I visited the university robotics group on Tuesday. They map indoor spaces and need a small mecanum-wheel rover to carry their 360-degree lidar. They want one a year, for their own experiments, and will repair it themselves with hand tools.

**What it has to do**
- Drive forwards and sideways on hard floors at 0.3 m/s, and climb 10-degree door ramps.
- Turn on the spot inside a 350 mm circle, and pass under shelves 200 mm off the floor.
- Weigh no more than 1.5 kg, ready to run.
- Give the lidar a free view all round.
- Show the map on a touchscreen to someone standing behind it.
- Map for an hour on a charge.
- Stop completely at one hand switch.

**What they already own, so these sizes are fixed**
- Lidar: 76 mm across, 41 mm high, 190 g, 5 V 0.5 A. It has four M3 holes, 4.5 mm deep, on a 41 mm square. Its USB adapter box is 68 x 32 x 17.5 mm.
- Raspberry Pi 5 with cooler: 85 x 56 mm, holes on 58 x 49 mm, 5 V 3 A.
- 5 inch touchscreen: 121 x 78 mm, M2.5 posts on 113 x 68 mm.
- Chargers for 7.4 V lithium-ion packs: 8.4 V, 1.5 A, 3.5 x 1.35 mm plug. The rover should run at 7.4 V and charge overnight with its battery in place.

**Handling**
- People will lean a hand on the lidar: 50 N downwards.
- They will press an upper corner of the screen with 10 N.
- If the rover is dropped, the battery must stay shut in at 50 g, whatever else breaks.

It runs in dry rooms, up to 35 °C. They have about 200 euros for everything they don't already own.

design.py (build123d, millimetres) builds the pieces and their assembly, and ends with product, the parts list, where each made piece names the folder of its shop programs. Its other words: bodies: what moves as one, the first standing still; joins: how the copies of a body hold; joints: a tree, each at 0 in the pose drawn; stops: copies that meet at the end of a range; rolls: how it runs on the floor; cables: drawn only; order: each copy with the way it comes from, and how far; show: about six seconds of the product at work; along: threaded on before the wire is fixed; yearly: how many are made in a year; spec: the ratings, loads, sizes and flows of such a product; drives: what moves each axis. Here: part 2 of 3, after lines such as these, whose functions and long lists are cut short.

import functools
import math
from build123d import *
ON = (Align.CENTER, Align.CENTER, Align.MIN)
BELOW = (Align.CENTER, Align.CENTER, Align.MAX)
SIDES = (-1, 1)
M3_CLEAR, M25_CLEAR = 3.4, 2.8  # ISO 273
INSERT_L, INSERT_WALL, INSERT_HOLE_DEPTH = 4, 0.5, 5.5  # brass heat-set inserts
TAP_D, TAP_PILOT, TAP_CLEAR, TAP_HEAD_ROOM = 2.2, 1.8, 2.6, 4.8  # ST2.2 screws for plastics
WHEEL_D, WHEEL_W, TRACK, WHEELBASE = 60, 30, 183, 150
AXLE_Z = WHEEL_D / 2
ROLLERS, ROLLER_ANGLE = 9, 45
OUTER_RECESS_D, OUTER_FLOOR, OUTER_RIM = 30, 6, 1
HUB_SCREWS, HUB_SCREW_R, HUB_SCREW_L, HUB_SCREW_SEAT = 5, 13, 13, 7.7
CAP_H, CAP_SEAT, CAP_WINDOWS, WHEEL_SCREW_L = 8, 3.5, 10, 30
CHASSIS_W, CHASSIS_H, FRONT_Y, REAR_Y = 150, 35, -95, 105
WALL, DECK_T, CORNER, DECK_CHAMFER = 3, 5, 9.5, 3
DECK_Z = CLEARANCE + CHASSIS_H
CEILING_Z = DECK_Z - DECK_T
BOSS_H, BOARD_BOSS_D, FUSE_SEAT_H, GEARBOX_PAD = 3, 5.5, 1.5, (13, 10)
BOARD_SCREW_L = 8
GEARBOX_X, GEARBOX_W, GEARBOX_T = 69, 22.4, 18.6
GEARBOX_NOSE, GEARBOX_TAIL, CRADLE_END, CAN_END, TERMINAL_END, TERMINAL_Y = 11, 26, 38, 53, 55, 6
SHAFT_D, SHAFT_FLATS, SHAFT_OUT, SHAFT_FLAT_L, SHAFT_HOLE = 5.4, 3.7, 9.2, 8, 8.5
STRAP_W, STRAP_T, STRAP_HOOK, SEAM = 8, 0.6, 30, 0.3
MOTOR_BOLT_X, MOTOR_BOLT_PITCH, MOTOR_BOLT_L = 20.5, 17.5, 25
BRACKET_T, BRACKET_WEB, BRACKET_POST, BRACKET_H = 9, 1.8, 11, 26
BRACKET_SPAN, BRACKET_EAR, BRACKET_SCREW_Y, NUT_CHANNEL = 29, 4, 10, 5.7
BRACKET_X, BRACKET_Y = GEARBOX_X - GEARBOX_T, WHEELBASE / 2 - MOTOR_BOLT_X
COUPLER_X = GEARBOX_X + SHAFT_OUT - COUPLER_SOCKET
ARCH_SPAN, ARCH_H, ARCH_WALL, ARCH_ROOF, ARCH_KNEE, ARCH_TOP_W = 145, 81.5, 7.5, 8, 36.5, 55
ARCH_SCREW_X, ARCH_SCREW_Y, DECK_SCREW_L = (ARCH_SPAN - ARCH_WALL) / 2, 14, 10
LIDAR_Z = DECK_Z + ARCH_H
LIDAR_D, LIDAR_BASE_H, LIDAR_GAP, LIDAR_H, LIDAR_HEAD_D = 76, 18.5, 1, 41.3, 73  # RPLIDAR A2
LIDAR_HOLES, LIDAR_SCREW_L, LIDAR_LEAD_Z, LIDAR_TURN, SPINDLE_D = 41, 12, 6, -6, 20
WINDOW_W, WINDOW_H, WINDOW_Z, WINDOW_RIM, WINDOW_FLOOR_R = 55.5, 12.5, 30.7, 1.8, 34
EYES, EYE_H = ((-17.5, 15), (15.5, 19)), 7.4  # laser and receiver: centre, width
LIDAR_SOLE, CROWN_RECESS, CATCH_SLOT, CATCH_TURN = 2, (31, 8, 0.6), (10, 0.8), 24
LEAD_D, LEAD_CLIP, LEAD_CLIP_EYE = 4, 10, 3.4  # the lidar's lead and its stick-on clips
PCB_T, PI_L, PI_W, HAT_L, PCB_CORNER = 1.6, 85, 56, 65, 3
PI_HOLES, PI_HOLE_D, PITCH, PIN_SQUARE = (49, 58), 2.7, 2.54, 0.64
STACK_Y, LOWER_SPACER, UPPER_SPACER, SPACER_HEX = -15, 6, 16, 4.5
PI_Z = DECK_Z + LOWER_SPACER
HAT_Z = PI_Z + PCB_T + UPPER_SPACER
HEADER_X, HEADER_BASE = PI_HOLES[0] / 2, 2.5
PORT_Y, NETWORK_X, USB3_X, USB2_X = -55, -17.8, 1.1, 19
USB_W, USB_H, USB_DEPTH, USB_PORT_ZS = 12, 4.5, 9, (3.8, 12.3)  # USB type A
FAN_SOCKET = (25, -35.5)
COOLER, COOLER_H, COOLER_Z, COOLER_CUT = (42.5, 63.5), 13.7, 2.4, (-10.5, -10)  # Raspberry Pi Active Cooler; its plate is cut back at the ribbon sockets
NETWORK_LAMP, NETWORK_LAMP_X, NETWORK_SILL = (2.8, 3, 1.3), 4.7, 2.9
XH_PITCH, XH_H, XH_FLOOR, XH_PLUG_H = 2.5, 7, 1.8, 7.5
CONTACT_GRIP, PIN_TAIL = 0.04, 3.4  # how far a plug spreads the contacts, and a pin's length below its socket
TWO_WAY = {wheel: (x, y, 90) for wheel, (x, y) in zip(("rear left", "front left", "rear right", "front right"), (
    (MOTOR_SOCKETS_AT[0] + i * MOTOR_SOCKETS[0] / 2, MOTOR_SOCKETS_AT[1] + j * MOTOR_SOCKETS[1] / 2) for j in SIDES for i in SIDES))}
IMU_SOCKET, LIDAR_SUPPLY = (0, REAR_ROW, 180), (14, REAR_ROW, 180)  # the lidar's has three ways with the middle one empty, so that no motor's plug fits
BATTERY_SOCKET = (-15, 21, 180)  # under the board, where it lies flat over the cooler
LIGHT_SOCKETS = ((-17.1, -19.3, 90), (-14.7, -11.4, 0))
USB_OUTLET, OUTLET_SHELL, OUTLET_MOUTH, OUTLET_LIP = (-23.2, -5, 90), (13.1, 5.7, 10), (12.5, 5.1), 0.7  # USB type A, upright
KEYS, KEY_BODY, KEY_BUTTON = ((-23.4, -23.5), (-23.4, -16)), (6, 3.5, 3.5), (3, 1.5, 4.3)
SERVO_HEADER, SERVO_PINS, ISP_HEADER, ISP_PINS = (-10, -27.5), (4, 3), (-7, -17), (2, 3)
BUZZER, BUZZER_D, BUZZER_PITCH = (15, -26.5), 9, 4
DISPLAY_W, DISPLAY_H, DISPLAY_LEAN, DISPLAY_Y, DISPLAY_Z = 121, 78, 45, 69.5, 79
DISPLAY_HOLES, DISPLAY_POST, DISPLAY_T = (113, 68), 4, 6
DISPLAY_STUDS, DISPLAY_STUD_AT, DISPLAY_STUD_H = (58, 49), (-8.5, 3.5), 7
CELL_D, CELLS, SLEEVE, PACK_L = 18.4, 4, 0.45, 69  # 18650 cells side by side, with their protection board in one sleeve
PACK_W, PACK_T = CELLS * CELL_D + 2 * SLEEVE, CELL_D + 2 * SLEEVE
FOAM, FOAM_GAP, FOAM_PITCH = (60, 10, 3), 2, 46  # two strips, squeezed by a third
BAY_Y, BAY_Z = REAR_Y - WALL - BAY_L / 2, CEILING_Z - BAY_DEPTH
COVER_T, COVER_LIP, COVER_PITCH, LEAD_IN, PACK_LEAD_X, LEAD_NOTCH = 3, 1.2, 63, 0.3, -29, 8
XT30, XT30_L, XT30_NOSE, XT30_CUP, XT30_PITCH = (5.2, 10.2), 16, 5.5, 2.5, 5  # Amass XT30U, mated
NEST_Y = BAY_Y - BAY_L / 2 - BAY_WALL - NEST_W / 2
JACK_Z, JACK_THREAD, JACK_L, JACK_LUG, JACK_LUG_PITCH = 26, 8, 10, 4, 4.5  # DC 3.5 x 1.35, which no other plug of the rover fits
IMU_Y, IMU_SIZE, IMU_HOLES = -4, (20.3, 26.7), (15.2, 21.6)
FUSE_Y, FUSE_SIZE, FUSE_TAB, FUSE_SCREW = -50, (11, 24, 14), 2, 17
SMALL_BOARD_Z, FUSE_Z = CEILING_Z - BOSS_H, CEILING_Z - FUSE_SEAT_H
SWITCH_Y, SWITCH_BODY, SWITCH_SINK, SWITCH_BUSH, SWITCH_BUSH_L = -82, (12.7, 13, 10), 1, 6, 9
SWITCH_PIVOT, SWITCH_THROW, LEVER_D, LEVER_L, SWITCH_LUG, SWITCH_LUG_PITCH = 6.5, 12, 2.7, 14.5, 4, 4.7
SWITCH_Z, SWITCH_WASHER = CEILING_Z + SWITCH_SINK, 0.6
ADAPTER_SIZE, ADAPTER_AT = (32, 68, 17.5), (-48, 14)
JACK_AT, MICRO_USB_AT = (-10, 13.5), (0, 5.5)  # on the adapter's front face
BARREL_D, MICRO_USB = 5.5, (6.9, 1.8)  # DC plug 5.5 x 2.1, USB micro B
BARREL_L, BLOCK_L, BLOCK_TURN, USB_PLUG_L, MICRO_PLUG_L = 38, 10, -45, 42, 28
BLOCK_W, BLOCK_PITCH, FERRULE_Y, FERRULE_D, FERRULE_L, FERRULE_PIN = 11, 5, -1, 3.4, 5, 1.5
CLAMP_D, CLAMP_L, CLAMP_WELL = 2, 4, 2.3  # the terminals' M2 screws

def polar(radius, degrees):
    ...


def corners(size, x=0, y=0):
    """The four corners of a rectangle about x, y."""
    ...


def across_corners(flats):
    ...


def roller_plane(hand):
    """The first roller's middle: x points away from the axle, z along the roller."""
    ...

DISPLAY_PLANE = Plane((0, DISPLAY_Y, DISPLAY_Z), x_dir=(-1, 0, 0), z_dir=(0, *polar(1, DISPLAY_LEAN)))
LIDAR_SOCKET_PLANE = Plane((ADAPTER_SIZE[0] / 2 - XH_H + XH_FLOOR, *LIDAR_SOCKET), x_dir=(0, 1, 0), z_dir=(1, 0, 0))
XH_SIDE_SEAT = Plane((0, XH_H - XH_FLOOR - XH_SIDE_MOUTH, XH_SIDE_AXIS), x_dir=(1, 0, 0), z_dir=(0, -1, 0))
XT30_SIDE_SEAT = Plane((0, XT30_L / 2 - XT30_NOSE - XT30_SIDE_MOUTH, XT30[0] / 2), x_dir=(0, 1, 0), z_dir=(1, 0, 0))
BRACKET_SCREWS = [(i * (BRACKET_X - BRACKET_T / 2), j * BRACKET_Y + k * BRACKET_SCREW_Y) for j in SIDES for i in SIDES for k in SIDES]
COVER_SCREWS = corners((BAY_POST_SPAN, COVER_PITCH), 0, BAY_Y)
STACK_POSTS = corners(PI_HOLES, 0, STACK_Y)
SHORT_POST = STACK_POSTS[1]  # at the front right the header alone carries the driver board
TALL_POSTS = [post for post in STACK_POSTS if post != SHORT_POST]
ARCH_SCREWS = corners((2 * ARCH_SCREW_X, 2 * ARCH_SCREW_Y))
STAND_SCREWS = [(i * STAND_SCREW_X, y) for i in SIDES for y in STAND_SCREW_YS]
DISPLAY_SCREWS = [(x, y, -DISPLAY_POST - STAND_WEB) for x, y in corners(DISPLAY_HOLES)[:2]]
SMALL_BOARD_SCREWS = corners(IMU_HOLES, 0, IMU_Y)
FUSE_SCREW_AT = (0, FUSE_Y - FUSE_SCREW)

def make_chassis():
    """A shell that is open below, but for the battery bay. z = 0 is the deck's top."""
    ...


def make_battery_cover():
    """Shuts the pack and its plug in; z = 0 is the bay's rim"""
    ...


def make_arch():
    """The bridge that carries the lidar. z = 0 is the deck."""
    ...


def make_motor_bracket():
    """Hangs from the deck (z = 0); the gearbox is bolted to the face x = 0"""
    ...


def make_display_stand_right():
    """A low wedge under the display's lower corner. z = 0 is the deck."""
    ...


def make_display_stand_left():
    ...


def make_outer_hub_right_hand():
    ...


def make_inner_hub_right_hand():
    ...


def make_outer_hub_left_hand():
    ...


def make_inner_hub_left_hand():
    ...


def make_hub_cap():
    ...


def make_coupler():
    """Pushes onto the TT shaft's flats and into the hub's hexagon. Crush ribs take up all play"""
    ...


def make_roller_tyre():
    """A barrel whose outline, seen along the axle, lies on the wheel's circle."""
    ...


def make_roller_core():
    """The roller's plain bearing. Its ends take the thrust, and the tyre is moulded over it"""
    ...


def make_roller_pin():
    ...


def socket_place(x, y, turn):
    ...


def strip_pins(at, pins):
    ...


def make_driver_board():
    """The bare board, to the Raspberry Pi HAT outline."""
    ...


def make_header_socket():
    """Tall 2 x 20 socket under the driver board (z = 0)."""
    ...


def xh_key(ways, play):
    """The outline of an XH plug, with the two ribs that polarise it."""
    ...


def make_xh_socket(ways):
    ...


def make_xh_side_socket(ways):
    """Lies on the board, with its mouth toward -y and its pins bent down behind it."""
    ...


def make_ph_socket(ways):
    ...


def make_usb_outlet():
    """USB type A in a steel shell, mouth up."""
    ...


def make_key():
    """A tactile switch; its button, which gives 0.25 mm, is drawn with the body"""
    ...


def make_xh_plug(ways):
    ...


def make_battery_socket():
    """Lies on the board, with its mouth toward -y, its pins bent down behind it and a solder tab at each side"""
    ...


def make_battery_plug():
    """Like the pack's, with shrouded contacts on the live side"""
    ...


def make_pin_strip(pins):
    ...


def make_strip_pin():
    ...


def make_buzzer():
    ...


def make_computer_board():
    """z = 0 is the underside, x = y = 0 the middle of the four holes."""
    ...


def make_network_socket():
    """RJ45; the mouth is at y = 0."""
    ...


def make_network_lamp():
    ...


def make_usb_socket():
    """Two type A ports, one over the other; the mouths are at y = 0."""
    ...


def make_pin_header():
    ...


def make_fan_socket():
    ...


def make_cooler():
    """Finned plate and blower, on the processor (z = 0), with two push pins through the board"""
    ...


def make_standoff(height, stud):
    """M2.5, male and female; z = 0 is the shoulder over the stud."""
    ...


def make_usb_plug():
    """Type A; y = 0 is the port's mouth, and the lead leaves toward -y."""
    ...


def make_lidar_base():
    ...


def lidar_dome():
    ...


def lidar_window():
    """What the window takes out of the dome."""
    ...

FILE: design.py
def make_lidar_head():
    """z = 0 is the base's underside; the window looks toward -y."""
    with BuildPart() as head:
        add(lidar_dome())
        add(lidar_window(), mode=Mode.SUBTRACT)
        with BuildSketch(Plane.XZ.offset(18)):
            for x, width in EYES:
                with Locations((x, WINDOW_Z)):
                    SlotOverall(width, EYE_H)
        extrude(amount=LIDAR_D, mode=Mode.SUBTRACT)
        with Locations([(x * 1.1, -18, WINDOW_Z) for x, _ in EYES]):
            Cylinder(3, 12, rotation=(90, 0, 0))  # the barrels of laser and receiver
        # A shallow recess in the crown, and the slot of the cap's catch under the window
        with BuildSketch(Plane.XY.offset(LIDAR_H)):
            SlotOverall(*CROWN_RECESS[:2])
        extrude(amount=-CROWN_RECESS[2], mode=Mode.SUBTRACT)
        with Locations((0, 0, LIDAR_BASE_H + LIDAR_GAP + CATCH_SLOT[1])), Locations(Rot(0, 0, CATCH_TURN) * Pos(0, -LIDAR_HEAD_D / 2)):
            Box(CATCH_SLOT[0], 2, CATCH_SLOT[1], mode=Mode.SUBTRACT)
        with Locations((0, 0, LIDAR_BASE_H + LIDAR_GAP)):
            Cylinder(SPINDLE_D / 2 - 0.05, 8 + LIDAR_GAP, align=BELOW)
    return head.part


def make_lidar_bezel():
    """The frame that is let into the head round its window."""
    with BuildPart() as bezel:
        add(lidar_window())
        add(lidar_dome(), mode=Mode.INTERSECT)
        with BuildSketch(Plane.XZ):
            with Locations((0, WINDOW_Z)):
                SlotOverall(WINDOW_W - 2 * WINDOW_RIM, WINDOW_H - 2 * WINDOW_RIM)
        extrude(amount=LIDAR_D, mode=Mode.SUBTRACT)
    return bezel.part


def make_lead_clip():
    """z = 0 is its sticky back, and the lead runs along x"""
    with BuildPart() as clip:
        Box(LEAD_CLIP, LEAD_CLIP, 1.2, align=ON)
        with BuildSketch(Plane.YZ):
            with Locations((0, LEAD_CLIP_EYE)):
                Circle(LEAD_D / 2 + 1.1)
                Circle(LEAD_D / 2 + 0.1, mode=Mode.SUBTRACT)
                Rectangle(0.8 * LEAD_D, LEAD_D, align=(Align.CENTER, Align.MIN), mode=Mode.SUBTRACT)
        extrude(amount=LEAD_CLIP / 4, both=True)
    return clip.part


def make_lidar_adapter():
    """The lidar's serial to USB box, with a 5.5 x 2.1 supply jack and a micro USB port in front."""
    with BuildPart() as adapter:
        Box(*ADAPTER_SIZE, align=ON)
        fillet(adapter.edges().filter_by(Axis.Y), 2)
        with BuildSketch(Plane.XZ.offset(ADAPTER_SIZE[1] / 2)):
            with Locations(JACK_AT):
                Circle((BARREL_D - CONTACT_GRIP) / 2)
            with Locations(MICRO_USB_AT):
                Rectangle(MICRO_USB[0] - CONTACT_GRIP, MICRO_USB[1])
        extrude(amount=-9.5, mode=Mode.SUBTRACT)
        extrude(LIDAR_SOCKET_PLANE * xh_key(5, 0.1), XH_H, mode=Mode.SUBTRACT)
        with Locations(LIDAR_SOCKET_PLANE), GridLocations(XH_PITCH, 0, 5, 1):
            Box(PIN_SQUARE, PIN_SQUARE, 4.3, align=ON)
    return adapter.part


def make_micro_usb_plug():
    with BuildPart() as plug:
        with BuildSketch(Plane.XZ):
            Rectangle(*MICRO_USB)
        extrude(amount=-5.5)
        with BuildSketch(Plane.XZ):
            RectangleRounded(10.5, 7, 2)
        extrude(amount=MICRO_PLUG_L - 11)
        with Locations(Plane.XZ.offset(MICRO_PLUG_L - 11)):
            Cone(3.3, 2.3, 11, align=ON)
    return plug.part


def make_barrel_plug():
    """5.5 x 2.1; z = 0 is the jack's mouth."""
    with BuildPart() as plug:
        with BuildSketch(Plane.XZ):
            Polygon((0, -9), (BARREL_D / 2, -9), (BARREL_D / 2, 0), (5, 0), (5, 14), (6, 15), (6, 21), (5.2, 21), (5.2, 25), (0, 25), align=None)
        revolve(axis=Axis.Z)
        with BuildSketch(Plane.XY.offset(25)):
            RectangleRounded(10.5, 10.5, 4.5)
        with BuildSketch(Plane.XY.offset(BARREL_L)):
            RectangleRounded(14, 11, 1.5)
        loft()
    return plug.part


def make_terminal_block():
    """The barrel plug's two screw terminals."""
    with BuildPart() as block:
        Box(12, BLOCK_W, BLOCK_L, align=ON)
        with Locations((0, FERRULE_Y, BLOCK_L)), GridLocations(BLOCK_PITCH, 0, 2, 1):
            Box(3.6, 4.5, 2, align=BELOW, mode=Mode.SUBTRACT)
            Box(CLAMP_D + 0.4, FERRULE_PIN, 8, align=BELOW, mode=Mode.SUBTRACT)
        with Locations([Pos(i * BLOCK_PITCH / 2, BLOCK_W / 2, BLOCK_L / 2) * Rot(-90, 0, 0) for i in SIDES]):
            CounterBoreHole(CLAMP_D / 2, 1.7, CLAMP_WELL, BLOCK_W / 2 - FERRULE_Y)
    return block.part


def make_terminal_screw():
    with BuildPart() as screw:
        Cylinder(1.5, 1.3, align=ON)
        Cylinder(CLAMP_D / 2, CLAMP_L, align=BELOW)
        with Locations((0, 0, 1.3)):
            Box(3, 0.5, 0.6, align=BELOW, mode=Mode.SUBTRACT)
    return screw.part


def make_ferrule():
    """A wire's end sleeve, crimped square; z = 0 is the foot of its collar."""
    with BuildPart() as ferrule:
        Cylinder(FERRULE_D / 2, FERRULE_L, align=ON)
        with Locations((0, 0, FERRULE_L)):
            Hole(1.1, 1)
        Box(FERRULE_PIN, FERRULE_PIN, 6, align=BELOW)
    return ferrule.part


# ---------------------------------------------------------------- display

def make_display_board():
    """z = 0 is the back of the board; its posts are tapped M2.5."""
    with BuildPart() as board:
        Box(DISPLAY_W - 2, DISPLAY_H - 3, PCB_T, align=ON)
        with Locations((0, -8)):
            Box(22, 6, 2.5, align=BELOW)  # ribbon socket
        with Locations((22, -2), (-20, 10)):
            Box(10, 10, 1.5, align=BELOW)  # bridge and touch chips
    return board.part


def make_display_panel():
    with BuildPart() as panel:
        Box(DISPLAY_W, DISPLAY_H, DISPLAY_T - PCB_T - 1, align=ON)
    return panel.part


def make_display_glass():
    with BuildPart() as glass:
        Box(DISPLAY_W, DISPLAY_H, 1, align=ON)
    return glass.part


def make_display_post(d, height):
    with BuildPart() as post:
        Cylinder(d / 2, height, align=BELOW)
        Hole(1.25)
    return post.part


# ---------------------------------------------------------------- drives and supply

def make_gearbox():
    """z = 0 is the face toward the wheel, and the motor lies along +x"""
    middle = -GEARBOX_T / 2
    with BuildPart() as gearbox:
        with BuildSketch() as plan:
            with Locations(((GEARBOX_TAIL - GEARBOX_NOSE) / 2, 0)):
                Rectangle(GEARBOX_NOSE + GEARBOX_TAIL, GEARBOX_W)
            fillet(plan.vertices().group_by(Axis.X)[0], 4)
        extrude(amount=-GEARBOX_T)
        with BuildSketch(Plane.YZ.offset(GEARBOX_TAIL)):
            with Locations((0, middle)):
                Circle(GEARBOX_W / 2 - 0.1)
                Rectangle(GEARBOX_W, GEARBOX_T - 1.4, mode=Mode.INTERSECT)
        extrude(amount=CRADLE_END - GEARBOX_TAIL)
        with Locations((-GEARBOX_NOSE - 2.5, 0, middle)):
            Box(5, 5, 2.6)
            Hole(1.3)
        with Locations((11, 0)):
            Cylinder(2, 1.8, align=ON)
        with Locations([(MOTOR_BOLT_X, j * MOTOR_BOLT_PITCH / 2) for j in SIDES]):
            Hole(1.6)
        Hole(SHAFT_D / 2 + 0.05)
        # The seam between the case halves, and the wells of their two screws
        with BuildSketch(Plane.XY.offset(middle + 2)):
            add(plan.sketch)
            offset(plan.sketch, -SEAM, mode=Mode.SUBTRACT)
        extrude(amount=SEAM, mode=Mode.SUBTRACT)
        with Locations([(MOTOR_BOLT_X + 3.6, j * 6, -GEARBOX_T) for j in SIDES]):
            Cylinder(1.4, 1.5, align=ON, mode=Mode.SUBTRACT)
    return gearbox.part


def make_motor_strap():
    """Hooks on the gearbox's cradle and keeps the motor in it"""
    inside, length = GEARBOX_T - 1.4, CAN_END + 1 - STRAP_HOOK
    with BuildPart() as strap:
        with BuildSketch(Plane.XZ):
            with Locations((STRAP_HOOK, -GEARBOX_T / 2)):
                Rectangle(length + STRAP_T, inside + 2 * STRAP_T, align=(Align.MIN, Align.CENTER))
                Rectangle(length, inside, align=(Align.MIN, Align.CENTER), mode=Mode.SUBTRACT)
        extrude(amount=STRAP_W / 2, both=True)
    return strap.part


def make_motor_can():
    """The size 130 motor where it stands out of the gearbox, with its two tags"""
    middle = -GEARBOX_T / 2
    with BuildPart() as can:
        with BuildSketch(Plane.YZ.offset(CRADLE_END)):
            with Locations((0, middle)):
                Circle(10)
                Rectangle(20, 15, mode=Mode.INTERSECT)
        extrude(amount=CAN_END - CRADLE_END)
        with Locations((CAN_END, 0, middle)):
            Cylinder(3, 2, rotation=(0, 90, 0))
            with GridLocations(0, 2 * TERMINAL_Y, 1, 2):
                Box(2 * (TERMINAL_END - CAN_END), 0.4, 2)
    return can.part


def make_motor_shaft():
    """The gearbox's output, with flats at both ends"""
    with BuildPart() as shaft:
        with Locations((0, 0, -GEARBOX_T / 2)):
            Cylinder(SHAFT_D / 2, GEARBOX_T + 2 * SHAFT_OUT)
        with Locations([(0, j * (SHAFT_FLATS + SHAFT_D) / 2, z) for j in SIDES for z in (SHAFT_OUT, -GEARBOX_T - SHAFT_OUT)]):
            Box(SHAFT_D, SHAFT_D, 2 * SHAFT_FLAT_L, mode=Mode.SUBTRACT)
        with Locations((0, 0, SHAFT_OUT)):
            Hole(TAP_PILOT / 2, SHAFT_HOLE)
    return shaft.part


def make_battery_pack():
    """Four welded cells and their protection board in a shrunk sleeve; z = 0 is its top"""
    with BuildPart() as pack:
        with BuildSketch(Plane.XZ):
            with Locations((0, -PACK_T / 2)):
                with GridLocations(CELL_D, 0, CELLS, 1):
                    Circle(PACK_T / 2)
                Rectangle(PACK_W - PACK_T, PACK_T - 1)
        extrude(amount=PACK_L / 2, both=True)
    return pack.part


def make_foam_strip():
    """As it is before the cover squeezes it"""
    with BuildPart() as strip:
        Box(*FOAM, align=ON)
    return strip.part


def xt30_half(side, length):
    """A housing with its two solder cups at that end of the mated pair, which lies along x"""
    with BuildPart() as half:
        with BuildSketch(Plane.YZ.offset(side * XT30_L / 2)) as outline:
            Rectangle(*XT30)
            chamfer(outline.vertices().group_by(Axis.Y)[0], 1.4)
        extrude(amount=-side * length)
        with BuildSketch(Plane.YZ.offset(side * XT30_L / 2)):
            with GridLocations(0, XT30_PITCH, 1, 2):
                Circle(1.2)
        extrude(amount=side * XT30_CUP)
    return half.part


def xt30_nose(grip):
    """The plug's nose, whose two bevelled corners polarise it."""
    with BuildPart() as nose:
        with BuildSketch(Plane.YZ.offset(XT30_NOSE - XT30_L / 2)) as outline:
            Rectangle(XT30[0] - 1.2 + grip, XT30[1] - 1.2 + grip)
            chamfer(outline.vertices().group_by(Axis.Y)[0], 1.1)
        extrude(amount=XT30_NOSE)
    return nose.part


def make_pack_plug():
    with BuildPart() as plug:
        add(xt30_half(-1, XT30_NOSE))
        add(xt30_nose(CONTACT_GRIP))
    return plug.part


def make_pack_socket():
    with BuildPart() as socket:
        add(xt30_half(1, XT30_L - XT30_NOSE))
        add(xt30_nose(0), mode=Mode.SUBTRACT)
    return socket.part


def make_charging_jack():
    """z = 0 is the wall's outer face"""
    with BuildPart() as jack:
        Cylinder(5, 1.5, align=ON)
        chamfer(jack.edges().group_by(Axis.Z)[-1], 0.4)
        Cylinder(JACK_THREAD / 2, JACK_L, align=BELOW)
        with Locations((0, 0, 1.5)):
            Hole(1.9, 9)
            Cylinder(0.65, 9, align=BELOW)
        with Locations((0, 0, -JACK_L)), GridLocations(JACK_LUG_PITCH, 0, 2, 1):
            Box(0.4, 2, JACK_LUG, align=BELOW)
    return jack.part


def make_inertial_board():
    """z = 0 is its back"""
    with BuildPart() as board:
        with BuildSketch():
            RectangleRounded(*IMU_SIZE, 2.5)
            with Locations(corners(IMU_HOLES)):
                Circle(1.25, mode=Mode.SUBTRACT)
        extrude(amount=PCB_T)
        with Locations((0, 0, PCB_T)):
            Box(3.8, 5.2, 1.1, align=ON)
        with Locations((0, IMU_HOLES[1] / 2 - 1, PCB_T)):
            Box(7, 3, 4.5, align=ON)
    return board.part


def make_fuse_holder():
    """In-line holder for a mini blade fuse, with its cap and fixing tab; z = 0 is its back"""
    with BuildPart() as holder:
        Box(*FUSE_SIZE, align=ON)
        fillet(holder.edges().group_by(Axis.Z)[-1], 2)
        with BuildSketch():
            with Locations((0, FUSE_SCREW / 2)):
                SlotCenterToCenter(FUSE_SCREW, 8, rotation=90)
        extrude(amount=FUSE_TAB)
        with Locations((0, FUSE_SCREW)):
            Hole(M3_CLEAR / 2)
    return holder.part


def make_switch_body():
    """z = 0 is the shoulder under the panel."""
    with BuildPart() as switch:
        Box(*SWITCH_BODY, align=BELOW)
        Cylinder(SWITCH_BUSH / 2, SWITCH_BUSH_L, align=ON)
        with Locations((0, 0, -SWITCH_BODY[2])), GridLocations(SWITCH_LUG_PITCH, SWITCH_LUG_PITCH, 2, 3):
            Box(2, 0.8, SWITCH_LUG, align=BELOW)
        with Locations((0, 0, SWITCH_PIVOT)):
            Sphere(2.05, mode=Mode.SUBTRACT)
            Cone(LEVER_D / 2 / math.cos(math.radians(SWITCH_THROW)), LEVER_D / 2 / math.cos(math.radians(SWITCH_THROW)) + 3 * math.tan(math.radians(SWITCH_THROW)), 3, align=ON, mode=Mode.SUBTRACT)
    return switch.part


def make_switch_lever():
    with BuildPart() as lever:
        Cylinder(LEVER_D / 2, LEVER_L, align=ON)
        fillet(lever.edges().group_by(Axis.Z)[-1], 0.9)
        Sphere(2)
    return lever.part


# ---------------------------------------------------------------- standard parts

def make_cap_screw(length):
    """ISO 4762, M3."""
    with BuildPart() as screw:
        Cylinder(2.75, 3, align=ON)
        chamfer(screw.edges().group_by(Axis.Z)[-1], 0.25)
        Cylinder(1.5, length, align=BELOW)
        with BuildSketch(Plane.XY.offset(3)):
            RegularPolygon(across_corners(2.5) / 2, 6)
        extrude(amount=-1.6, mode=Mode.SUBTRACT)
    return screw.part


def make_pan_screw(d, length, head_d, head_h):
    """ISO 7045, or a pan-head tapping screw."""
    with BuildPart() as screw:
        Cylinder(head_d / 2, head_h, align=ON)
        fillet(screw.edges().group_by(Axis.Z)[-1], head_h / 2)
        Cylinder(d / 2, length, align=BELOW)
        with Locations((0, 0, head_h)), PolarLocations(0, 2, angular_range=180):
            Box(head_d / 2, d / 5, head_h / 2, align=BELOW, mode=Mode.SUBTRACT)
    return screw.part


def make_nut(d, flats, height):
    with BuildPart() as nut:
        with BuildSketch():
            RegularPolygon(across_corners(flats) / 2, 6)
            Circle(d / 2, mode=Mode.SUBTRACT)
        extrude(amount=height)
    return nut.part


def make_lock_nut():
    """ISO 10511, M3."""
    with BuildPart() as nut:
        add(make_nut(3, 5.5, 2.4))
        with Locations((0, 0, 2.4)):
            Cone(2.6, 2.2, 1.6, align=ON)
        Hole(1.5)
    return nut.part


def make_washer(bore, d, thickness):
    with BuildPart() as washer:
        Cylinder(d / 2, thickness, align=ON)
        Hole(bore / 2)
    return washer.part


def make_insert(d):
    with BuildPart() as insert:
        Cylinder(d / 2 + INSERT_WALL, INSERT_L, align=BELOW)
        Hole(d / 2)
    return insert.part


# ---------------------------------------------------------------- places

# Each wheel: side, end, hand of its rollers, and how far its first roller stands ahead of the top
WHEELS = {"front left": (-1, -1, -1, 28), "front right": (1, -1, 1, 11), "rear left": (-1, 1, 1, 20), "rear right": (1, 1, -1, 16)}
FLIP = Rot(180, 0, 0)
PI_TOP = Pos(0, STACK_Y, PI_Z + PCB_T)
HAT_TOP = Pos(0, STACK_Y, HAT_Z + PCB_T)
MOTOR_PLUG_PLACES = {wheel: HAT_TOP * socket_place(*place) * Pos(0, 0, XH_FLOOR) for wheel, place in TWO_WAY.items()}
SUPPLY_PLUG_PLACE, IMU_PLUG_PLACE = (HAT_TOP * socket_place(*place) * XH_SIDE_SEAT.location for place in (LIDAR_SUPPLY, IMU_SOCKET))
BATTERY_SOCKET_PLACE = Pos(0, STACK_Y, HAT_Z) * socket_place(*BATTERY_SOCKET) * Rot(0, 180, 0)
BATTERY_PLUG_PLACE = BATTERY_SOCKET_PLACE * XT30_SIDE_SEAT.location
ADAPTER_FRONT = Pos(ADAPTER_AT[0], ADAPTER_AT[1] - ADAPTER_SIZE[1] / 2, DECK_Z)
LIDAR_PLUG_PLACE = Pos(*ADAPTER_AT, DECK_Z) * LIDAR_SOCKET_PLANE.location
BARREL_PLACE = ADAPTER_FRONT * Pos(JACK_AT[0], 0, JACK_AT[1]) * Rot(90, 0, 0) * Rot(0, 0, -BLOCK_TURN)
USB_PLUG_PLACE = PI_TOP * Pos(USB2_X, PORT_Y, USB_PORT_ZS[1])
MICRO_PLUG_PLACE = ADAPTER_FRONT * Pos(MICRO_USB_AT[0], 0, MICRO_USB_AT[1])
FERRULE_PLACES = [BARREL_PLACE * Pos(i * BLOCK_PITCH / 2, FERRULE_Y, BARREL_L + BLOCK_L - 2) for i in SIDES]
NEST_PLACE = Pos(0, NEST_Y, BAY_Z + XT30[1] / 2)
JACK_PLACE = Plane((-CHASSIS_W / 2, 0, JACK_Z), x_dir=(0, 1, 0), z_dir=(-1, 0, 0)).location
# The lidar's lead is clipped inside the arch's right leg, and on the deck behind the computer
LEAD_CLIPS = [Plane((ARCH_SPAN / 2 - ARCH_WALL, 14, 72), x_dir=(0, *polar(1, 205)), z_dir=(-1, 0, 0)).location, Pos(10, 52, DECK_Z)]


def axle_place(wheel, x):
    """On a wheel's axle, x from the middle; z points outward and x at the first roller."""
    side, end, _, ahead = WHEELS[wheel]
    up, forward = polar(1, ahead)
    return Plane((side * x, end * WHEELBASE / 2, AXLE_Z), x_dir=(0, -forward, up), z_dir=(side, 0, 0)).location


def motor_place(wheel):
    side, end, _, _ = WHEELS[wheel]
    return Plane((side * GEARBOX_X, end * WHEELBASE / 2, AXLE_Z), x_dir=(0, -end, 0), z_dir=(side, 0, 0)).location


def roller_places(wheel):
    return [axle_place(wheel, TRACK / 2) * Rot(0, 0, k * 360 / ROLLERS) * roller_plane(WHEELS[wheel][2]).location for k in range(ROLLERS)]


def upward(places, z):
    """Screws and inserts that go in from below."""
    return [Pos(x, y, z) * FLIP for x, y in places]


if __name__ == "__main__":
    hubs = {wheel: axle_place(wheel, TRACK / 2) for wheel in WHEELS}
    right_hand = [hubs[wheel] for wheel in WHEELS if WHEELS[wheel][2] > 0]
    left_hand = [hubs[wheel] for wheel in WHEELS if WHEELS[wheel][2] < 0]
    rollers = [place for wheel in WHEELS for place in roller_places(wheel)]
    motors = [motor_place(wheel) for wheel in WHEELS]
    bolts = [motor * Pos(MOTOR_BOLT_X, j * MOTOR_BOLT_PITCH / 2) for motor in motors for j in SIDES]
    brackets = [Pos(side * BRACKET_X, end * BRACKET_Y, CEILING_Z) * Rot(0, 0, 90 - 90 * side) for side, end, _, _ in WHEELS.values()]
    hub_screws = [hub * FLIP * Pos(*polar(HUB_SCREW_R, k * 360 / HUB_SCREWS), HUB_SCREW_SEAT) for hub in hubs.values() for k in range(HUB_SCREWS)]
    lidar_screws = corners((LIDAR_HOLES, LIDAR_HOLES))
    display, lidar = DISPLAY_PLANE.location, Pos(0, 0, LIDAR_Z)

    def placed(piece, places):
        return [place * piece for place in places]

    insert, usb_socket = make_insert(3), make_usb_socket()
    assembly = Compound(children=[
        Pos(0, 0, DECK_Z) * make_chassis(),  # Chassis-1
        Pos(0, 0, DECK_Z) * make_arch(),  # Arch-1
        Pos(0, 0, BAY_Z) * make_battery_cover(),  # Battery cover-1
        *placed(make_motor_bracket(), brackets),  # Motor bracket
        Pos(0, 0, DECK_Z) * make_display_stand_left(),  # Display stand left-1
        Pos(0, 0, DECK_Z) * make_display_stand_right(),  # Display stand right-1
        *placed(make_outer_hub_right_hand(), right_hand),  # Outer hub right hand
        *placed(make_outer_hub_left_hand(), left_hand),  # Outer hub left hand
        *placed(make_inner_hub_right_hand(), [hub * FLIP for hub in right_hand]),  # Inner hub right hand
        *placed(make_inner_hub_left_hand(), [hub * FLIP for hub in left_hand]),  # Inner hub left hand
        *placed(make_roller_tyre(), rollers),  # Roller tyre
        *placed(make_roller_core(), rollers),  # Roller core
        *placed(make_roller_pin(), rollers),  # Roller pin
        *placed(make_pan_screw(TAP_D, HUB_SCREW_L, 4.2, 1.8), hub_screws),  # Hub screw
        *placed(make_hub_cap(), [hub * Pos(0, 0, OUTER_FLOOR) for hub in hubs.values()]),  # Hub cap
        *placed(make_pan_screw(TAP_D, WHEEL_SCREW_L, 4.2, 1.8), [hub * Pos(0, 0, OUTER_FLOOR + CAP_SEAT) for hub in hubs.values()]),  # Wheel screw
        *placed(make_coupler(), [axle_place(wheel, COUPLER_X) for wheel in WHEELS]),  # Coupler
        *placed(make_gearbox(), motors),  # Gearbox
        *placed(make_motor_can(), motors),  # Motor can
        *placed(make_motor_strap(), motors),  # Motor strap
        *placed(make_motor_shaft(), [axle_place(wheel, GEARBOX_X) for wheel in WHEELS]),  # Motor shaft
        *placed(make_pan_screw(3, MOTOR_BOLT_L, 5.6, 2.4), bolts),  # Motor bolt
        *placed(make_lock_nut(), [bolt * Pos(0, 0, -GEARBOX_T - BRACKET_WEB) * FLIP * Rot(0, 0, 90) for bolt in bolts]),  # Motor nut
        *placed(make_cap_screw(8), upward(BRACKET_SCREWS, CEILING_Z - BOSS_H - BRACKET_EAR)),  # Bracket screw
        *placed(insert, upward(BRACKET_SCREWS, CEILING_Z - BOSS_H) + upward(COVER_SCREWS, BAY_Z) + upward([FUSE_SCREW_AT], FUSE_Z)),  # Insert
        *placed(insert, upward(STAND_SCREWS + ARCH_SCREWS, DECK_Z)),  # Insert
        Pos(0, BAY_Y, CEILING_Z) * make_battery_pack(),  # Battery pack-1
        NEST_PLACE * make_pack_plug(),  # Pack plug-1
        NEST_PLACE * make_pack_socket(),  # Pack socket-1
        *placed(make_foam_strip(), [Pos(0, BAY_Y + j * FOAM_PITCH / 2, BAY_Z) for j in SIDES]),  # Foam strip
        *placed(make_cap_screw(8), upward(COVER_SCREWS, BAY_Z - COVER_T)),  # Cover screw
        JACK_PLACE * make_charging_jack(),  # Charging jack-1
        JACK_PLACE * Pos(0, 0, -WALL) * FLIP * make_nut(JACK_THREAD, 10, 2),  # Jack nut-1
        Pos(0, FUSE_Y, FUSE_Z) * FLIP * make_fuse_holder(),  # Fuse holder-1
        *placed(make_pan_screw(3, 6, 5.6, 2.4), upward([FUSE_SCREW_AT], FUSE_Z - FUSE_TAB)),  # Fuse screw
        Pos(0, IMU_Y, SMALL_BOARD_Z) * Rot(0, 180, 0) * make_inertial_board(),  # Inertial board-1
        *placed(make_pan_screw(TAP_D, BOARD_SCREW_L, 4.2, 1.8), upward(SMALL_BOARD_SCREWS, SMALL_BOARD_Z - PCB_T)),  # Small board screw
        Pos(0, SWITCH_Y, SWITCH_Z) * make_switch_body(),  # Switch body-1
        Pos(0, SWITCH_Y, SWITCH_Z + SWITCH_PIVOT) * Rot(SWITCH_THROW, 0, 0) * make_switch_lever(),  # Switch lever-1
        Pos(0, SWITCH_Y, DECK_Z) * make_washer(6.2, 11, SWITCH_WASHER),  # Switch washer-1

        Pos(0, SWITCH_Y, DECK_Z + SWITCH_WASHER) * make_nut(SWITCH_BUSH, 8, 2),  # Switch nut-1
        *placed(make_insert(2.5), [Pos(x, y, DECK_Z) for x, y in STACK_POSTS]),  # Standoff insert
        *placed(make_standoff(LOWER_SPACER, 4), [Pos(x, y, DECK_Z) for x, y in STACK_POSTS]),  # Lower standoff
        *placed(make_standoff(UPPER_SPACER, 6), [Pos(x, y, PI_Z + PCB_T) for x, y in TALL_POSTS]),  # Upper standoff
        Pos(0, STACK_Y, PI_Z) * make_computer_board(),  # Computer board-1
        PI_TOP * Pos(NETWORK_X, PORT_Y) * make_network_socket(),  # Network socket-1
        PI_TOP * Pos(NETWORK_X - NETWORK_LAMP_X, PORT_Y, NETWORK_SILL) * make_network_lamp(),  # Link lamp-1
        PI_TOP * Pos(NETWORK_X + NETWORK_LAMP_X, PORT_Y, NETWORK_SILL) * make_network_lamp(),  # Speed lamp-1
        PI_TOP * Pos(USB3_X, PORT_Y) * usb_socket,  # USB3 socket-1
        PI_TOP * Pos(USB2_X, PORT_Y) * usb_socket,  # USB2 socket-1
        PI_TOP * Pos(HEADER_X, 0) * make_pin_header(),  # Pin header-1
        PI_TOP * Pos(*FAN_SOCKET) * make_fan_socket(),  # Fan socket-1
        PI_TOP * Pos(0, 0, COOLER_Z) * make_cooler(),  # Cooler-1
        Pos(0, STACK_Y, HAT_Z) * make_driver_board(),  # Driver board-1
        Pos(HEADER_X, STACK_Y, HAT_Z) * make_header_socket(),  # Header socket-1
        *placed(make_xh_socket(2), [HAT_TOP * socket_place(*place) for place in TWO_WAY.values()]),  # Two-way socket
        *placed(make_xh_plug(2), MOTOR_PLUG_PLACES.values()),  # Two-way plug
        HAT_TOP * socket_place(*LIDAR_SUPPLY) * make_xh_side_socket(3),  # Three-way socket-1
        SUPPLY_PLUG_PLACE * make_xh_plug(3),  # Three-way plug-1
        HAT_TOP * socket_place(*IMU_SOCKET) * make_xh_side_socket(4),  # Four-way socket-1
        IMU_PLUG_PLACE * make_xh_plug(4),  # Four-way plug-1
        BATTERY_SOCKET_PLACE * make_battery_socket(),  # Battery socket-1
        BATTERY_PLUG_PLACE * make_battery_plug(),  # Battery plug-1
        *placed(make_ph_socket(3), [HAT_TOP * socket_place(*place) for place in LIGHT_SOCKETS]),  # Light socket
        HAT_TOP * socket_place(*USB_OUTLET) * make_usb_outlet(),  # USB outlet-1
        *placed(make_key(), [HAT_TOP * Pos(x, y) for x, y in KEYS]),  # Key
        HAT_TOP * Pos(*SERVO_HEADER) * make_pin_strip(SERVO_PINS),  # Servo header-1
        *placed(make_strip_pin(), [HAT_TOP * pin for pin in strip_pins(SERVO_HEADER, SERVO_PINS)]),  # Servo pin
        HAT_TOP * Pos(*ISP_HEADER) * make_pin_strip(ISP_PINS),  # Programming header-1
        *placed(make_strip_pin(), [HAT_TOP * pin for pin in strip_pins(ISP_HEADER, ISP_PINS)]),  # Programming pin
        HAT_TOP * Pos(*BUZZER) * make_buzzer(),  # Buzzer-1
        *placed(make_pan_screw(2.5, 6, 5, 2.1), [Pos(*SHORT_POST, PI_Z + PCB_T), *(Pos(x, y, HAT_Z + PCB_T) for x, y in TALL_POSTS)]),  # Stack screw
        USB_PLUG_PLACE * make_usb_plug(),  # USB plug-1
        lidar * make_lidar_base(),  # Lidar base-1
        lidar * Rot(0, 0, LIDAR_TURN) * make_lidar_head(),  # Lidar head-1
        lidar * Rot(0, 0, LIDAR_TURN) * make_lidar_bezel(),  # Lidar bezel-1
        *placed(make_washer(3.2, 7, 0.5), upward(lidar_screws, LIDAR_Z - ARCH_ROOF)),  # Lidar washer
        *placed(make_cap_screw(LIDAR_SCREW_L), upward(lidar_screws, LIDAR_Z - ARCH_ROOF - 0.5)),  # Lidar screw
        *placed(make_cap_screw(DECK_SCREW_L), upward(ARCH_SCREWS, CEILING_Z)),  # Arch screw
        Pos(*ADAPTER_AT, DECK_Z) * make_lidar_adapter(),  # Lidar adapter-1
        LIDAR_PLUG_PLACE * make_xh_plug(5),  # Five-way plug-1
        *placed(make_lead_clip(), LEAD_CLIPS),  # Lead clip
        MICRO_PLUG_PLACE * make_micro_usb_plug(),  # Micro USB plug-1
        BARREL_PLACE * make_barrel_plug(),  # Barrel plug-1
        BARREL_PLACE * Pos(0, 0, BARREL_L) * make_terminal_block(),  # Terminal block-1
        *placed(make_ferrule(), FERRULE_PLACES),  # Ferrule
        *placed(make_terminal_screw(), [place * Pos(0, FERRULE_PIN / 2 + CLAMP_L, 2 - BLOCK_L / 2) * Rot(-90, 0, 0) for place in FERRULE_PLACES]),  # Terminal screw
        display * make_display_board(),  # Display board-1
        display * Pos(0, 0, PCB_T) * make_display_panel(),  # Display panel-1
        display * Pos(0, 0, DISPLAY_T - 1) * make_display_glass(),  # Display glass-1
        *placed(make_display_post(5.5, DISPLAY_POST), [display * Pos(x, y) for x, y in corners(DISPLAY_HOLES)]),  # Display post
        *placed(make_display_post(4.5, DISPLAY_STUD_H), [display * Pos(x, y) for x, y in corners(DISPLAY_STUDS, *DISPLAY_STUD_AT)]),  # Display stud
        *placed(make_pan_screw(2.5, 5, 5, 2.1), [display * Pos(*seat) * FLIP for seat in DISPLAY_SCREWS]),  # Display screw
        *placed(make_cap_screw(DECK_SCREW_L), upward(STAND_SCREWS, CEILING_Z)),  # Stand screw
    ])


# ---------------------------------------------------------------- product

def made(folder, material, finish):
    return {"folder": folder, "material": material, "finish": finish}


def bought(name, finish, grams, material="plastic", **more):
    return {"bought": name, "finish": finish, "grams": grams, "material": material, **more}


def thread(male, d, pitch, start, end, x=0, y=0):
    return {"male": male, "d": d, "pitch": pitch, "from": [x, y, start], "to": [x, y, end]}


def some(piece, first, last):
    return [f"{piece}-{k}" for k in range(first, last + 1)]


GEARMOTOR = "TT DC gear motor 6 V, 150 rpm free, 1.2 A and 0.12 N m stalled"
LIDAR = "RPLIDAR A2M12 360 degree lidar with brushless spindle motor, 5 V 0.5 A"
COMPUTER = "Raspberry Pi 5 computer with active cooler, 5 V 3 A"
SCREEN = "5 inch DSI touchscreen 800 x 480, 3.3 V 1.2 W"
WHEEL = "mecanum wheel 60 mm with nine rollers, of a set of two left-hand and two right-hand"
TOGGLE = "MTS-202 toggle switch, two poles of 6 A in parallel"
BARREL = "DC barrel plug 5.5 x 2.1 with screw terminals, 3 A"
SERVO_STRIP, ISP_STRIP = "3 x 4 pin header 2.54 mm", "2 x 3 pin header 2.54 mm"
YELLOW, BLACK, WHITE = "#f0a81c plastic", "#1c1c1c plastic", "#f1efe6 plastic"

PIECES = {
    "Chassis": made("chassis", "PETG", WHITE),
    "Arch": made("arch", "PETG", "#262624 plastic"),
    "Motor bracket": made("motor_bracket", "PETG", WHITE),
    "Display stand left": made("display_stand_left", "PETG", BLACK),
    "Display stand right": made("display_stand_right", "PETG", BLACK),
    "Battery cover": made("battery_cover", "PETG", WHITE),
    "Driver board": made("driver_board", "FR4", BLACK),
    "Outer hub right hand": bought(WHEEL, YELLOW, 8, "ABS"),
    "Outer hub left hand": bought(WHEEL, YELLOW, 8, "ABS"),
    "Inner hub right hand": bought(WHEEL, YELLOW, 8.5, "ABS"),
    "Inner hub left hand": bought(WHEEL, YELLOW, 8.5, "ABS"),
    "Roller tyre": bought(WHEEL, "black rubber", 1.4, "TPE"),
    "Roller core": bought(WHEEL, BLACK, 0.7, "acetal (POM)"),
    "Roller pin": bought(WHEEL, "nickel", 0.7, "steel"),
    "Hub screw": bought(WHEEL, "zinc steel", 0.4, "steel"),
    "Hub cap": bought("spoked cap of the 60 mm wheel set", BLACK, 3, "ABS"),
    "Coupler": bought("push-fit TT coupler of the 60 mm wheel set", "#b9bcc0 plastic", 0.9, "acetal (POM)"),
    "Gearbox": bought(GEARMOTOR, "#f2d21b plastic", 13.5),
    "Motor strap": bought(GEARMOTOR, "clear", 0.5),
    "Motor can": bought(GEARMOTOR, "zinc steel", 18, "steel"),
    "Motor shaft": bought(GEARMOTOR, WHITE, 2, "acetal (POM)"),
    "Lidar base": bought(LIDAR, "#232323 plastic", 110, threads=[thread(False, 3, 0.5, 0, 4.5, x, y) for x, y in corners((LIDAR_HOLES, LIDAR_HOLES))]),
    "Lidar head": bought(LIDAR, "#232323 plastic", 79),
    "Lidar bezel": bought(LIDAR, "#6a4aa8 plastic", 1),
    "Lidar adapter": bought("RPLIDAR serial to USB adapter 5 V", BLACK, 18),
    "Lead clip": bought("self-adhesive clip for a 4 mm lead", BLACK, 0.3, "PA6"),
    "USB plug": bought("USB A plug of a moulded lead", BLACK, 8),
    "Micro USB plug": bought("micro USB plug of a moulded lead", BLACK, 3),
    "Barrel plug": bought(BARREL, BLACK, 4),
    "Terminal block": bought(BARREL, "#1a9a7a plastic", 2, threads=[
        {"male": False, "d": CLAMP_D, "pitch": 0.4, "from": [x, BLOCK_W / 2 - CLAMP_WELL, BLOCK_L / 2], "to": [x, FERRULE_Y + FERRULE_PIN / 2, BLOCK_L / 2]}
        for x in (-BLOCK_PITCH / 2, BLOCK_PITCH / 2)]),
    "Terminal screw": bought(BARREL, "nickel", 0.15, "steel", threads=[thread(True, CLAMP_D, 0.4, 0, -CLAMP_L)]),
    "Ferrule": bought("insulated wire-end ferrule 0.5 mm2", WHITE, 0.1),
    "Computer board": bought(COMPUTER, "#2f7a35 plastic", 26, "FR4"),
    "Network socket": bought(COMPUTER, "nickel", 6, "steel", inside=BLACK),
    "Link lamp": bought(COMPUTER, "#3f7a45 plastic", 0.02),
    "Speed lamp": bought(COMPUTER, "#a8962c plastic", 0.02),
    "USB3 socket": bought(COMPUTER, "nickel", 5, "steel", inside="#1670b0 plastic"),
    "USB2 socket": bought(COMPUTER, "nickel", 5, "steel", inside=BLACK),
    "Pin header": bought(COMPUTER, BLACK, 3),
    "Fan socket": bought(COMPUTER, WHITE, 0.3),
    "Cooler": bought(COMPUTER, "aluminium", 24, "aluminium"),
    "Header socket": bought("2 x 20 socket 2.54 mm, 13.5 mm tall, 3 A a pin", BLACK, 5),
    "Two-way socket": bought("JST B2B-XH-A socket 3 A", WHITE, 0.3),
    "Two-way plug": bought("JST XHP-2 plug 3 A", WHITE, 0.2),
    "Three-way socket": bought("JST S3B-XH-A-1 socket 3 A", WHITE, 0.4),
    "Three-way plug": bought("JST XHP-3 plug 3 A", WHITE, 0.3),
    "Four-way socket": bought("JST S4B-XH-A-1 socket 3 A", WHITE, 0.5),
    "Four-way plug": bought("JST XHP-4 plug 3 A", WHITE, 0.4),
    "Five-way plug": bought("JST XHP-5 plug 3 A", WHITE, 0.5),
    "Battery socket": bought("XT30PW-M board socket 15 A", "#e8c21a plastic", 1.2),
    "Battery plug": bought("XT30U-F plug 15 A of the battery lead", "#e8c21a plastic", 0.9),
    "Light socket": bought("JST B3B-PH-K socket 2 A", WHITE, 0.2),
    "USB outlet": bought("upright USB A socket, 10 mm short body, 1.5 A", "nickel", 1.2, "steel", inside=BLACK),
    "Key": bought("tactile switch 6 x 3.5 x 4.3, 50 mA", "#ddd3b4 plastic", 0.15),
    "Programming header": bought(ISP_STRIP, BLACK, 0.15),
    "Programming pin": bought(ISP_STRIP, "nickel", 0.04, "brass"),
    "Servo header": bought(SERVO_STRIP, BLACK, 0.3),
    "Servo pin": bought(SERVO_STRIP, "nickel", 0.04, "brass"),
    "Buzzer": bought("magnetic buzzer 9 mm, 5 V 80 mA", BLACK, 1),
    "Display board": bought(SCREEN, "#10303c plastic", 32, "FR4"),
    "Display panel": bought(SCREEN, "stainless steel", 58, "steel"),
    "Display glass": bought(SCREEN, "#0c0e12 paint", 24, "glass"),
    "Display post": bought(SCREEN, "nickel", 0.6, "brass", threads=[thread(False, 2.5, 0.45, -DISPLAY_POST, 0)]),
    "Display stud": bought(SCREEN, "brass", 0.7, "brass", threads=[thread(False, 2.5, 0.45, -DISPLAY_STUD_H, 0)]),
    "Battery pack": bought("lithium-ion battery pack 7.4 V 5.2 Ah, four welded 18650 cells 2S2P, with 10 A protection board, balancer and NTC thermistor", "#2a62c8 plastic", 196),
    "Pack plug": bought("XT30U-F plug 15 A", "#e8c21a plastic", 0.9),
    "Pack socket": bought("XT30U-M socket 15 A", "#e8c21a plastic", 0.9),
    "Foam strip": bought("self-adhesive EPDM foam tape 10 x 3", "black foam", 0.3, "foam"),
    "Charging jack": bought("DC panel jack 3.5 x 1.35, 2 A", BLACK, 1.5, threads=[thread(True, JACK_THREAD, 0.75, 0, -JACK_L)]),
    "Jack nut": bought("panel nut M8 x 0.75, 10 across flats", "nickel", 0.6, "brass", threads=[thread(False, JACK_THREAD, 0.75, 0, 2)]),
    "Fuse holder": bought("in-line holder with 7.5 A mini blade fuse", BLACK, 8),
    "Inertial board": bought("BNO055 nine-axis inertial sensor board 3.3 V 12 mA", "#1f4fa0 plastic", 3, "FR4"),
    "Switch body": bought(TOGGLE, "nickel", 5, "brass", threads=[thread(True, SWITCH_BUSH, 0.75, 0, SWITCH_BUSH_L)]),
    "Switch lever": bought(TOGGLE, "chrome", 0.8, "brass"),
    "Switch washer": bought("panel washer 6.2 x 11 x 0.6", "nickel", 0.3, "steel"),
    "Switch nut": bought("panel nut M6 x 0.75, 8 across flats", "nickel", 0.5, "brass", threads=[thread(False, SWITCH_BUSH, 0.75, 0, 2)]),
    "Lower standoff": bought("hex standoff M2.5 x 6 male-female", "brass", 0.8, "brass", threads=[thread(True, 2.5, 0.45, 0, -4), thread(False, 2.5, 0.45, LOWER_SPACER, 0.8)]),
    "Upper standoff": bought("hex standoff M2.5 x 16 male-female", "brass", 2.2, "brass", threads=[thread(True, 2.5, 0.45, 0, -6), thread(False, 2.5, 0.45, UPPER_SPACER, UPPER_SPACER - 7)]),
    "Wheel screw": {"bought": f"TAPPING 2.2x{WHEEL_SCREW_L}"},
    "Small board screw": {"bought": f"TAPPING 2.2x{BOARD_SCREW_L}"},
    "Motor bolt": {"bought": f"ISO7045 M3x{MOTOR_BOLT_L}"},
    "Motor nut": {"bought": "ISO10511 M3"},
    # Screws that go into inserts have a nylon locking patch
    "Bracket screw": {"bought": "ISO4762 M3x8"},
    "Stand screw": {"bought": f"ISO4762 M3x{DECK_SCREW_L}"},
    "Arch screw": {"bought": f"ISO4762 M3x{DECK_SCREW_L}"},
    "Lidar screw": {"bought": f"ISO4762 M3x{LIDAR_SCREW_L}", "finish": "stainless steel"},
    "Lidar washer": {"bought": "ISO7089 M3"},
    "Cover screw": {"bought": "ISO4762 M3x8"},
    "Fuse screw": {"bought": "ISO7045 M3x6"},
    "Stack screw": {"bought": "ISO7045 M2.5x6"},
    "Display screw": {"bought": "ISO7045 M2.5x5"},
    "Insert": {"bought": f"INSERT M3x{INSERT_L}"},
    "Standoff insert": {"bought": f"INSERT M2.5x{INSERT_L}"},
}


def hub_halves(wheel):
    """The copies of a wheel's outer and inner half."""
    hand = WHEELS[wheel][2]
    number = [w for w in WHEELS if WHEELS[w][2] == hand].index(wheel) + 1
    return [f"{half} hub {'right' if hand > 0 else 'left'} hand-{number}" for half in ("Outer", "Inner")]


NUMBERED = list(enumerate(WHEELS, 1))
ROLLERS_OF = {wheel: range((n - 1) * ROLLERS + 1, n * ROLLERS + 1) for n, wheel in NUMBERED}
HUB_SCREWS_OF = {wheel: some("Hub screw", (n - 1) * HUB_SCREWS + 1, n * HUB_SCREWS) for n, wheel in NUMBERED}
TOP_PARTS = [*some("Two-way socket", 1, 4), "Three-way socket-1", "Four-way socket-1", *some("Light socket", 1, 2), "USB outlet-1", *some("Key", 1, 2), "Buzzer-1"]
UNDER_PARTS = ["Header socket-1", "Battery socket-1"]
STRIPS = {"Servo header-1": some("Servo pin", 1, math.prod(SERVO_PINS)), "Programming header-1": some("Programming pin", 1, math.prod(ISP_PINS))}
STRIP_PINS = [pin for pins in STRIPS.values() for pin in pins]
STAND_INSERTS = {"Display stand left-1": some("Insert", 14, 15), "Display stand right-1": some("Insert", 16, 17)}
UP, DOWN, FRONT, REAR, LEFT, RIGHT = [0, 0, 1], [0, 0, -1], [0, -1, 0], [0, 1, 0], [-1, 0, 0], [1, 0, 0]

BODIES = {"chassis": ["Chassis-1"], "lidar head": ["Lidar head-1", "Lidar bezel-1"], "switch lever": ["Switch lever-1"]}
JOINTS = [
    {"name": "lidar", "type": "hinge", "on": "chassis", "moves": "lidar head", "at": [0, 0, LIDAR_Z + LIDAR_BASE_H], "axis": UP},
    # Forward is off, rearward on: the lever closes the lug that it leans away from.
    {"name": "power", "type": "hinge", "on": "chassis", "moves": "switch lever", "at": [0, SWITCH_Y, SWITCH_Z + SWITCH_PIVOT], "axis": [-1, 0, 0],
     "range": [0, 2 * SWITCH_THROW], "holds_by": ["Switch body-1", "Switch lever-1"]},
]
for n, wheel in NUMBERED:
    BODIES[f"{wheel} wheel"] = [*hub_halves(wheel), *HUB_SCREWS_OF[wheel], *(f"Roller pin-{k}" for k in ROLLERS_OF[wheel]), f"Hub cap-{n}", f"Wheel screw-{n}", f"Coupler-{n}", f"Motor shaft-{n}"]
    JOINTS.append({"name": wheel, "type": "hinge", "on": "chassis", "moves": f"{wheel} wheel", "at": list(axle_place(wheel, TRACK / 2).position), "axis": [1, 0, 0]})
    for k, place in zip(ROLLERS_OF[wheel], roller_places(wheel)):
        BODIES[f"roller {k}"] = [f"Roller core-{k}", f"Roller tyre-{k}"]
        JOINTS.append({"name": f"roller {k}", "type": "hinge", "on": f"{wheel} wheel", "moves": f"roller {k}", "at": list(place.position), "axis": list(place.z_axis.direction)})

JOINS = [
    *([f"Coupler-{n}", other, "press"] for n, wheel in NUMBERED for other in (f"Motor shaft-{n}", hub_halves(wheel)[1])),
    # The inserts are knurled, and melted in
    *([insert, "Chassis-1", "press"] for insert in some("Insert", 1, 13) + some("Standoff insert", 1, 4)),
    *([insert, stand, "press"] for stand, inserts in STAND_INSERTS.items() for insert in inserts),
    *([insert, "Arch-1", "press"] for insert in some("Insert", 18, 21)),
    *([part, "Driver board-1", "solder"] for part in TOP_PARTS + UNDER_PARTS + STRIP_PINS),
    *([pin, strip, "press"] for strip, pins in STRIPS.items() for pin in pins),
    # Plugs hold by their sprung contacts and catches, and pull out by hand
    *([f"Two-way plug-{k}", f"Two-way socket-{k}", "press"] for k in range(1, 5)),
    ["Three-way plug-1", "Three-way socket-1", "press"],
    ["Four-way plug-1", "Four-way socket-1", "press"],
    ["Five-way plug-1", "Lidar adapter-1", "press"],
    ["Battery plug-1", "Battery socket-1", "press"],
    ["Pack plug-1", "Pack socket-1", "press"],
    ["USB plug-1", "USB2 socket-1", "press"],
    ["Micro USB plug-1", "Lidar adapter-1", "press"],
    ["Barrel plug-1", "Lidar adapter-1", "press"],
    ["Terminal block-1", "Barrel plug-1", "solder"],  # as sold
    ["Lidar adapter-1", "Chassis-1", "glue"],  # thin double-sided tape
    ["Lead clip-1", "Arch-1", "glue"],
    ["Lead clip-2", "Chassis-1", "glue"],
    *([strip, "Battery cover-1", "glue"] for strip in some("Foam strip", 1, 2)),
]


def put(copies, way=None, travel=30):
    step = {"put": [copies] if isinstance(copies, str) else copies}
    return step if way is None else {**step, "from": list(way), "travel": travel}


def drive_steps(n, wheel):
    """A gearmotor is bolted to its bracket on the bench, then dropped into the upturned chassis."""
    side = WHEELS[wheel][0]
    return [
        {"group": f"{wheel} drive", "steps": [
            put([f"Gearbox-{n}", f"Motor can-{n}", f"Motor strap-{n}", f"Motor shaft-{n}"]),
            put(f"Motor bracket-{n}", (-side, 0, 0)),
            put(some("Motor nut", 2 * n - 1, 2 * n), (-side, 0, 0)),
            put(some("Motor bolt", 2 * n - 1, 2 * n), (side, 0, 0))]},
        put(f"@{wheel} drive", DOWN, 45)]


def wheel_steps(n, wheel):
    """The coupler is pushed onto the shaft and the wheel onto the coupler; one screw through the cap draws them home."""
    outward = (WHEELS[wheel][0], 0, 0)
    whole = [*hub_halves(wheel), *HUB_SCREWS_OF[wheel], *(f"Roller {part}-{k}" for k in ROLLERS_OF[wheel] for part in ("pin", "core", "tyre"))]
    return [put(f"Coupler-{n}", outward), put(whole, outward), put(f"Hub cap-{n}", outward), put(f"Wheel screw-{n}", outward, 40)]


BEHIND_DISPLAY = -DISPLAY_PLANE.z_dir
ALONG_LEVER = Vector(0, 0, 1).rotate(Axis.X, SWITCH_THROW)
ORDER = [
    put("Chassis-1"),
    put(some("Insert", 1, 13), DOWN),
    put(some("Standoff insert", 1, 4), UP),
    put("Charging jack-1", (-1, 0, 0)),
    {"put": ["Jack nut-1"], "path": [[JACK_L + JACK_LUG, 0, 0], [0, 0, -30]]},
    *(step for n, wheel in NUMBERED for step in drive_steps(n, wheel)),
    put(some("Bracket screw", 1, 8), DOWN, 40),
    put(["Fuse holder-1", "Inertial board-1"], DOWN, 40),
    put(["Fuse screw-1", *some("Small board screw", 1, 4)], DOWN, 40),
    {"put": ["Switch body-1", "Switch lever-1"], "path": [[0, 0, -SWITCH_BUSH_L], list(-45 * ALONG_LEVER)]},
    {"put": ["Switch washer-1"], "path": [[0, 0, 5.5], list(20 * ALONG_LEVER)]},
    {"put": ["Switch nut-1"], "path": [[0, 0, 5], list(20 * ALONG_LEVER)]},
    put(some("Lower standoff", 1, 4), UP),
    put(["Computer board-1", "Network socket-1", "Link lamp-1", "Speed lamp-1", "USB3 socket-1", "USB2 socket-1", "Pin header-1", "Fan socket-1", "Cooler-1"], UP),
    put([*some("Upper standoff", 1, 3), "Stack screw-1"], UP),
    {"group": "driver", "steps": [put("Driver board-1"), put([*TOP_PARTS, *STRIPS, *STRIP_PINS], UP), put(UNDER_PARTS, DOWN)]},
    put("@driver", UP),
    put(some("Stack screw", 2, 4), UP),
    put(some("Two-way plug", 1, 4), UP),
    put(["Three-way plug-1", "Four-way plug-1", "Battery plug-1"], REAR, 15),
    put(["Lidar adapter-1", "Lead clip-2"], UP, 50),
    {"group": "arch", "steps": [
        put("Arch-1"), put(some("Insert", 18, 21), DOWN), put("Lead clip-1", (-1, 0, 0)),
        put(["Lidar base-1", "Lidar head-1", "Lidar bezel-1"], UP),
        put(some("Lidar washer", 1, 4), DOWN), put(some("Lidar screw", 1, 4), DOWN)]},
    put("@arch", UP, 80),
    put(some("Arch screw", 1, 4), DOWN, 45),
    # The lidar's lead is laid from behind, beside and behind the computer, and pressed into its clip on the deck
    {"put": ["Five-way plug-1"], "path": [[10, 0, 0], [0, 80, 0]]},
    *({"group": stand, "steps": [put(stand), put(inserts, DOWN)]} for stand, inserts in STAND_INSERTS.items()),
    {"group": "display", "steps": [
        put(["Display board-1", "Display panel-1", "Display glass-1", *some("Display post", 1, 4), *some("Display stud", 1, 4)]),
        *(put(f"@{stand}", BEHIND_DISPLAY) for stand in STAND_INSERTS),
        put(some("Display screw", 1, 2), BEHIND_DISPLAY)]},
    put("@display", DISPLAY_PLANE.z_dir, 50),
    put(some("Stand screw", 1, 4), DOWN, 45),
    put(["USB plug-1", "Micro USB plug-1"], FRONT, 15),
    put(["Barrel plug-1", "Terminal block-1", *some("Terminal screw", 1, 2)], FRONT, 15),
    put(some("Ferrule", 1, 2), FRONT, 15),
    *(step for n, wheel in NUMBERED for step in wheel_steps(n, wheel)),
    put("Battery pack-1", DOWN, 40),
    {"group": "pack lead", "steps": [put("Pack socket-1"), put("Pack plug-1", (-1, 0, 0), 15)]},
    put("@pack lead", DOWN),
    {"group": "cover", "steps": [put("Battery cover-1"), put(some("Foam strip", 1, 2), UP)]},
    put("@cover", DOWN),
    put(some("Cover screw", 1, 4), DOWN),
]


def cable(d, finish, start, leaving, between, end, arriving):
    middle = [["chassis", list(point)] for point in between]
    return {"d": d, "finish": finish, "through": [["chassis", list(start), list(leaving)], *middle, ["chassis", list(end), list(arriving)]]}


def wires(d, finishes, starts, leaving, between, beside, ends, arriving):
    """Wires that run side by side, each from its own terminal to its own terminal."""
    shifts = [Vector(beside) * d * (k - (len(finishes) - 1) / 2) for k in range(len(finishes))]
    return [cable(d, finish, start, leaving, [Vector(point) + shift for point in between], end, arriving) for finish, start, shift, end in zip(finishes, starts, shifts, ends)]


def plug_ends(plug, ways=2, pitch=XH_PITCH, height=XH_PLUG_H):
    """Where the wires leave a plug, from left to right or from front to rear."""
    return sorted(((plug * Pos((k - (ways - 1) / 2) * pitch, 0, height)).position for k in range(ways)), key=lambda p: p.X + p.Y)
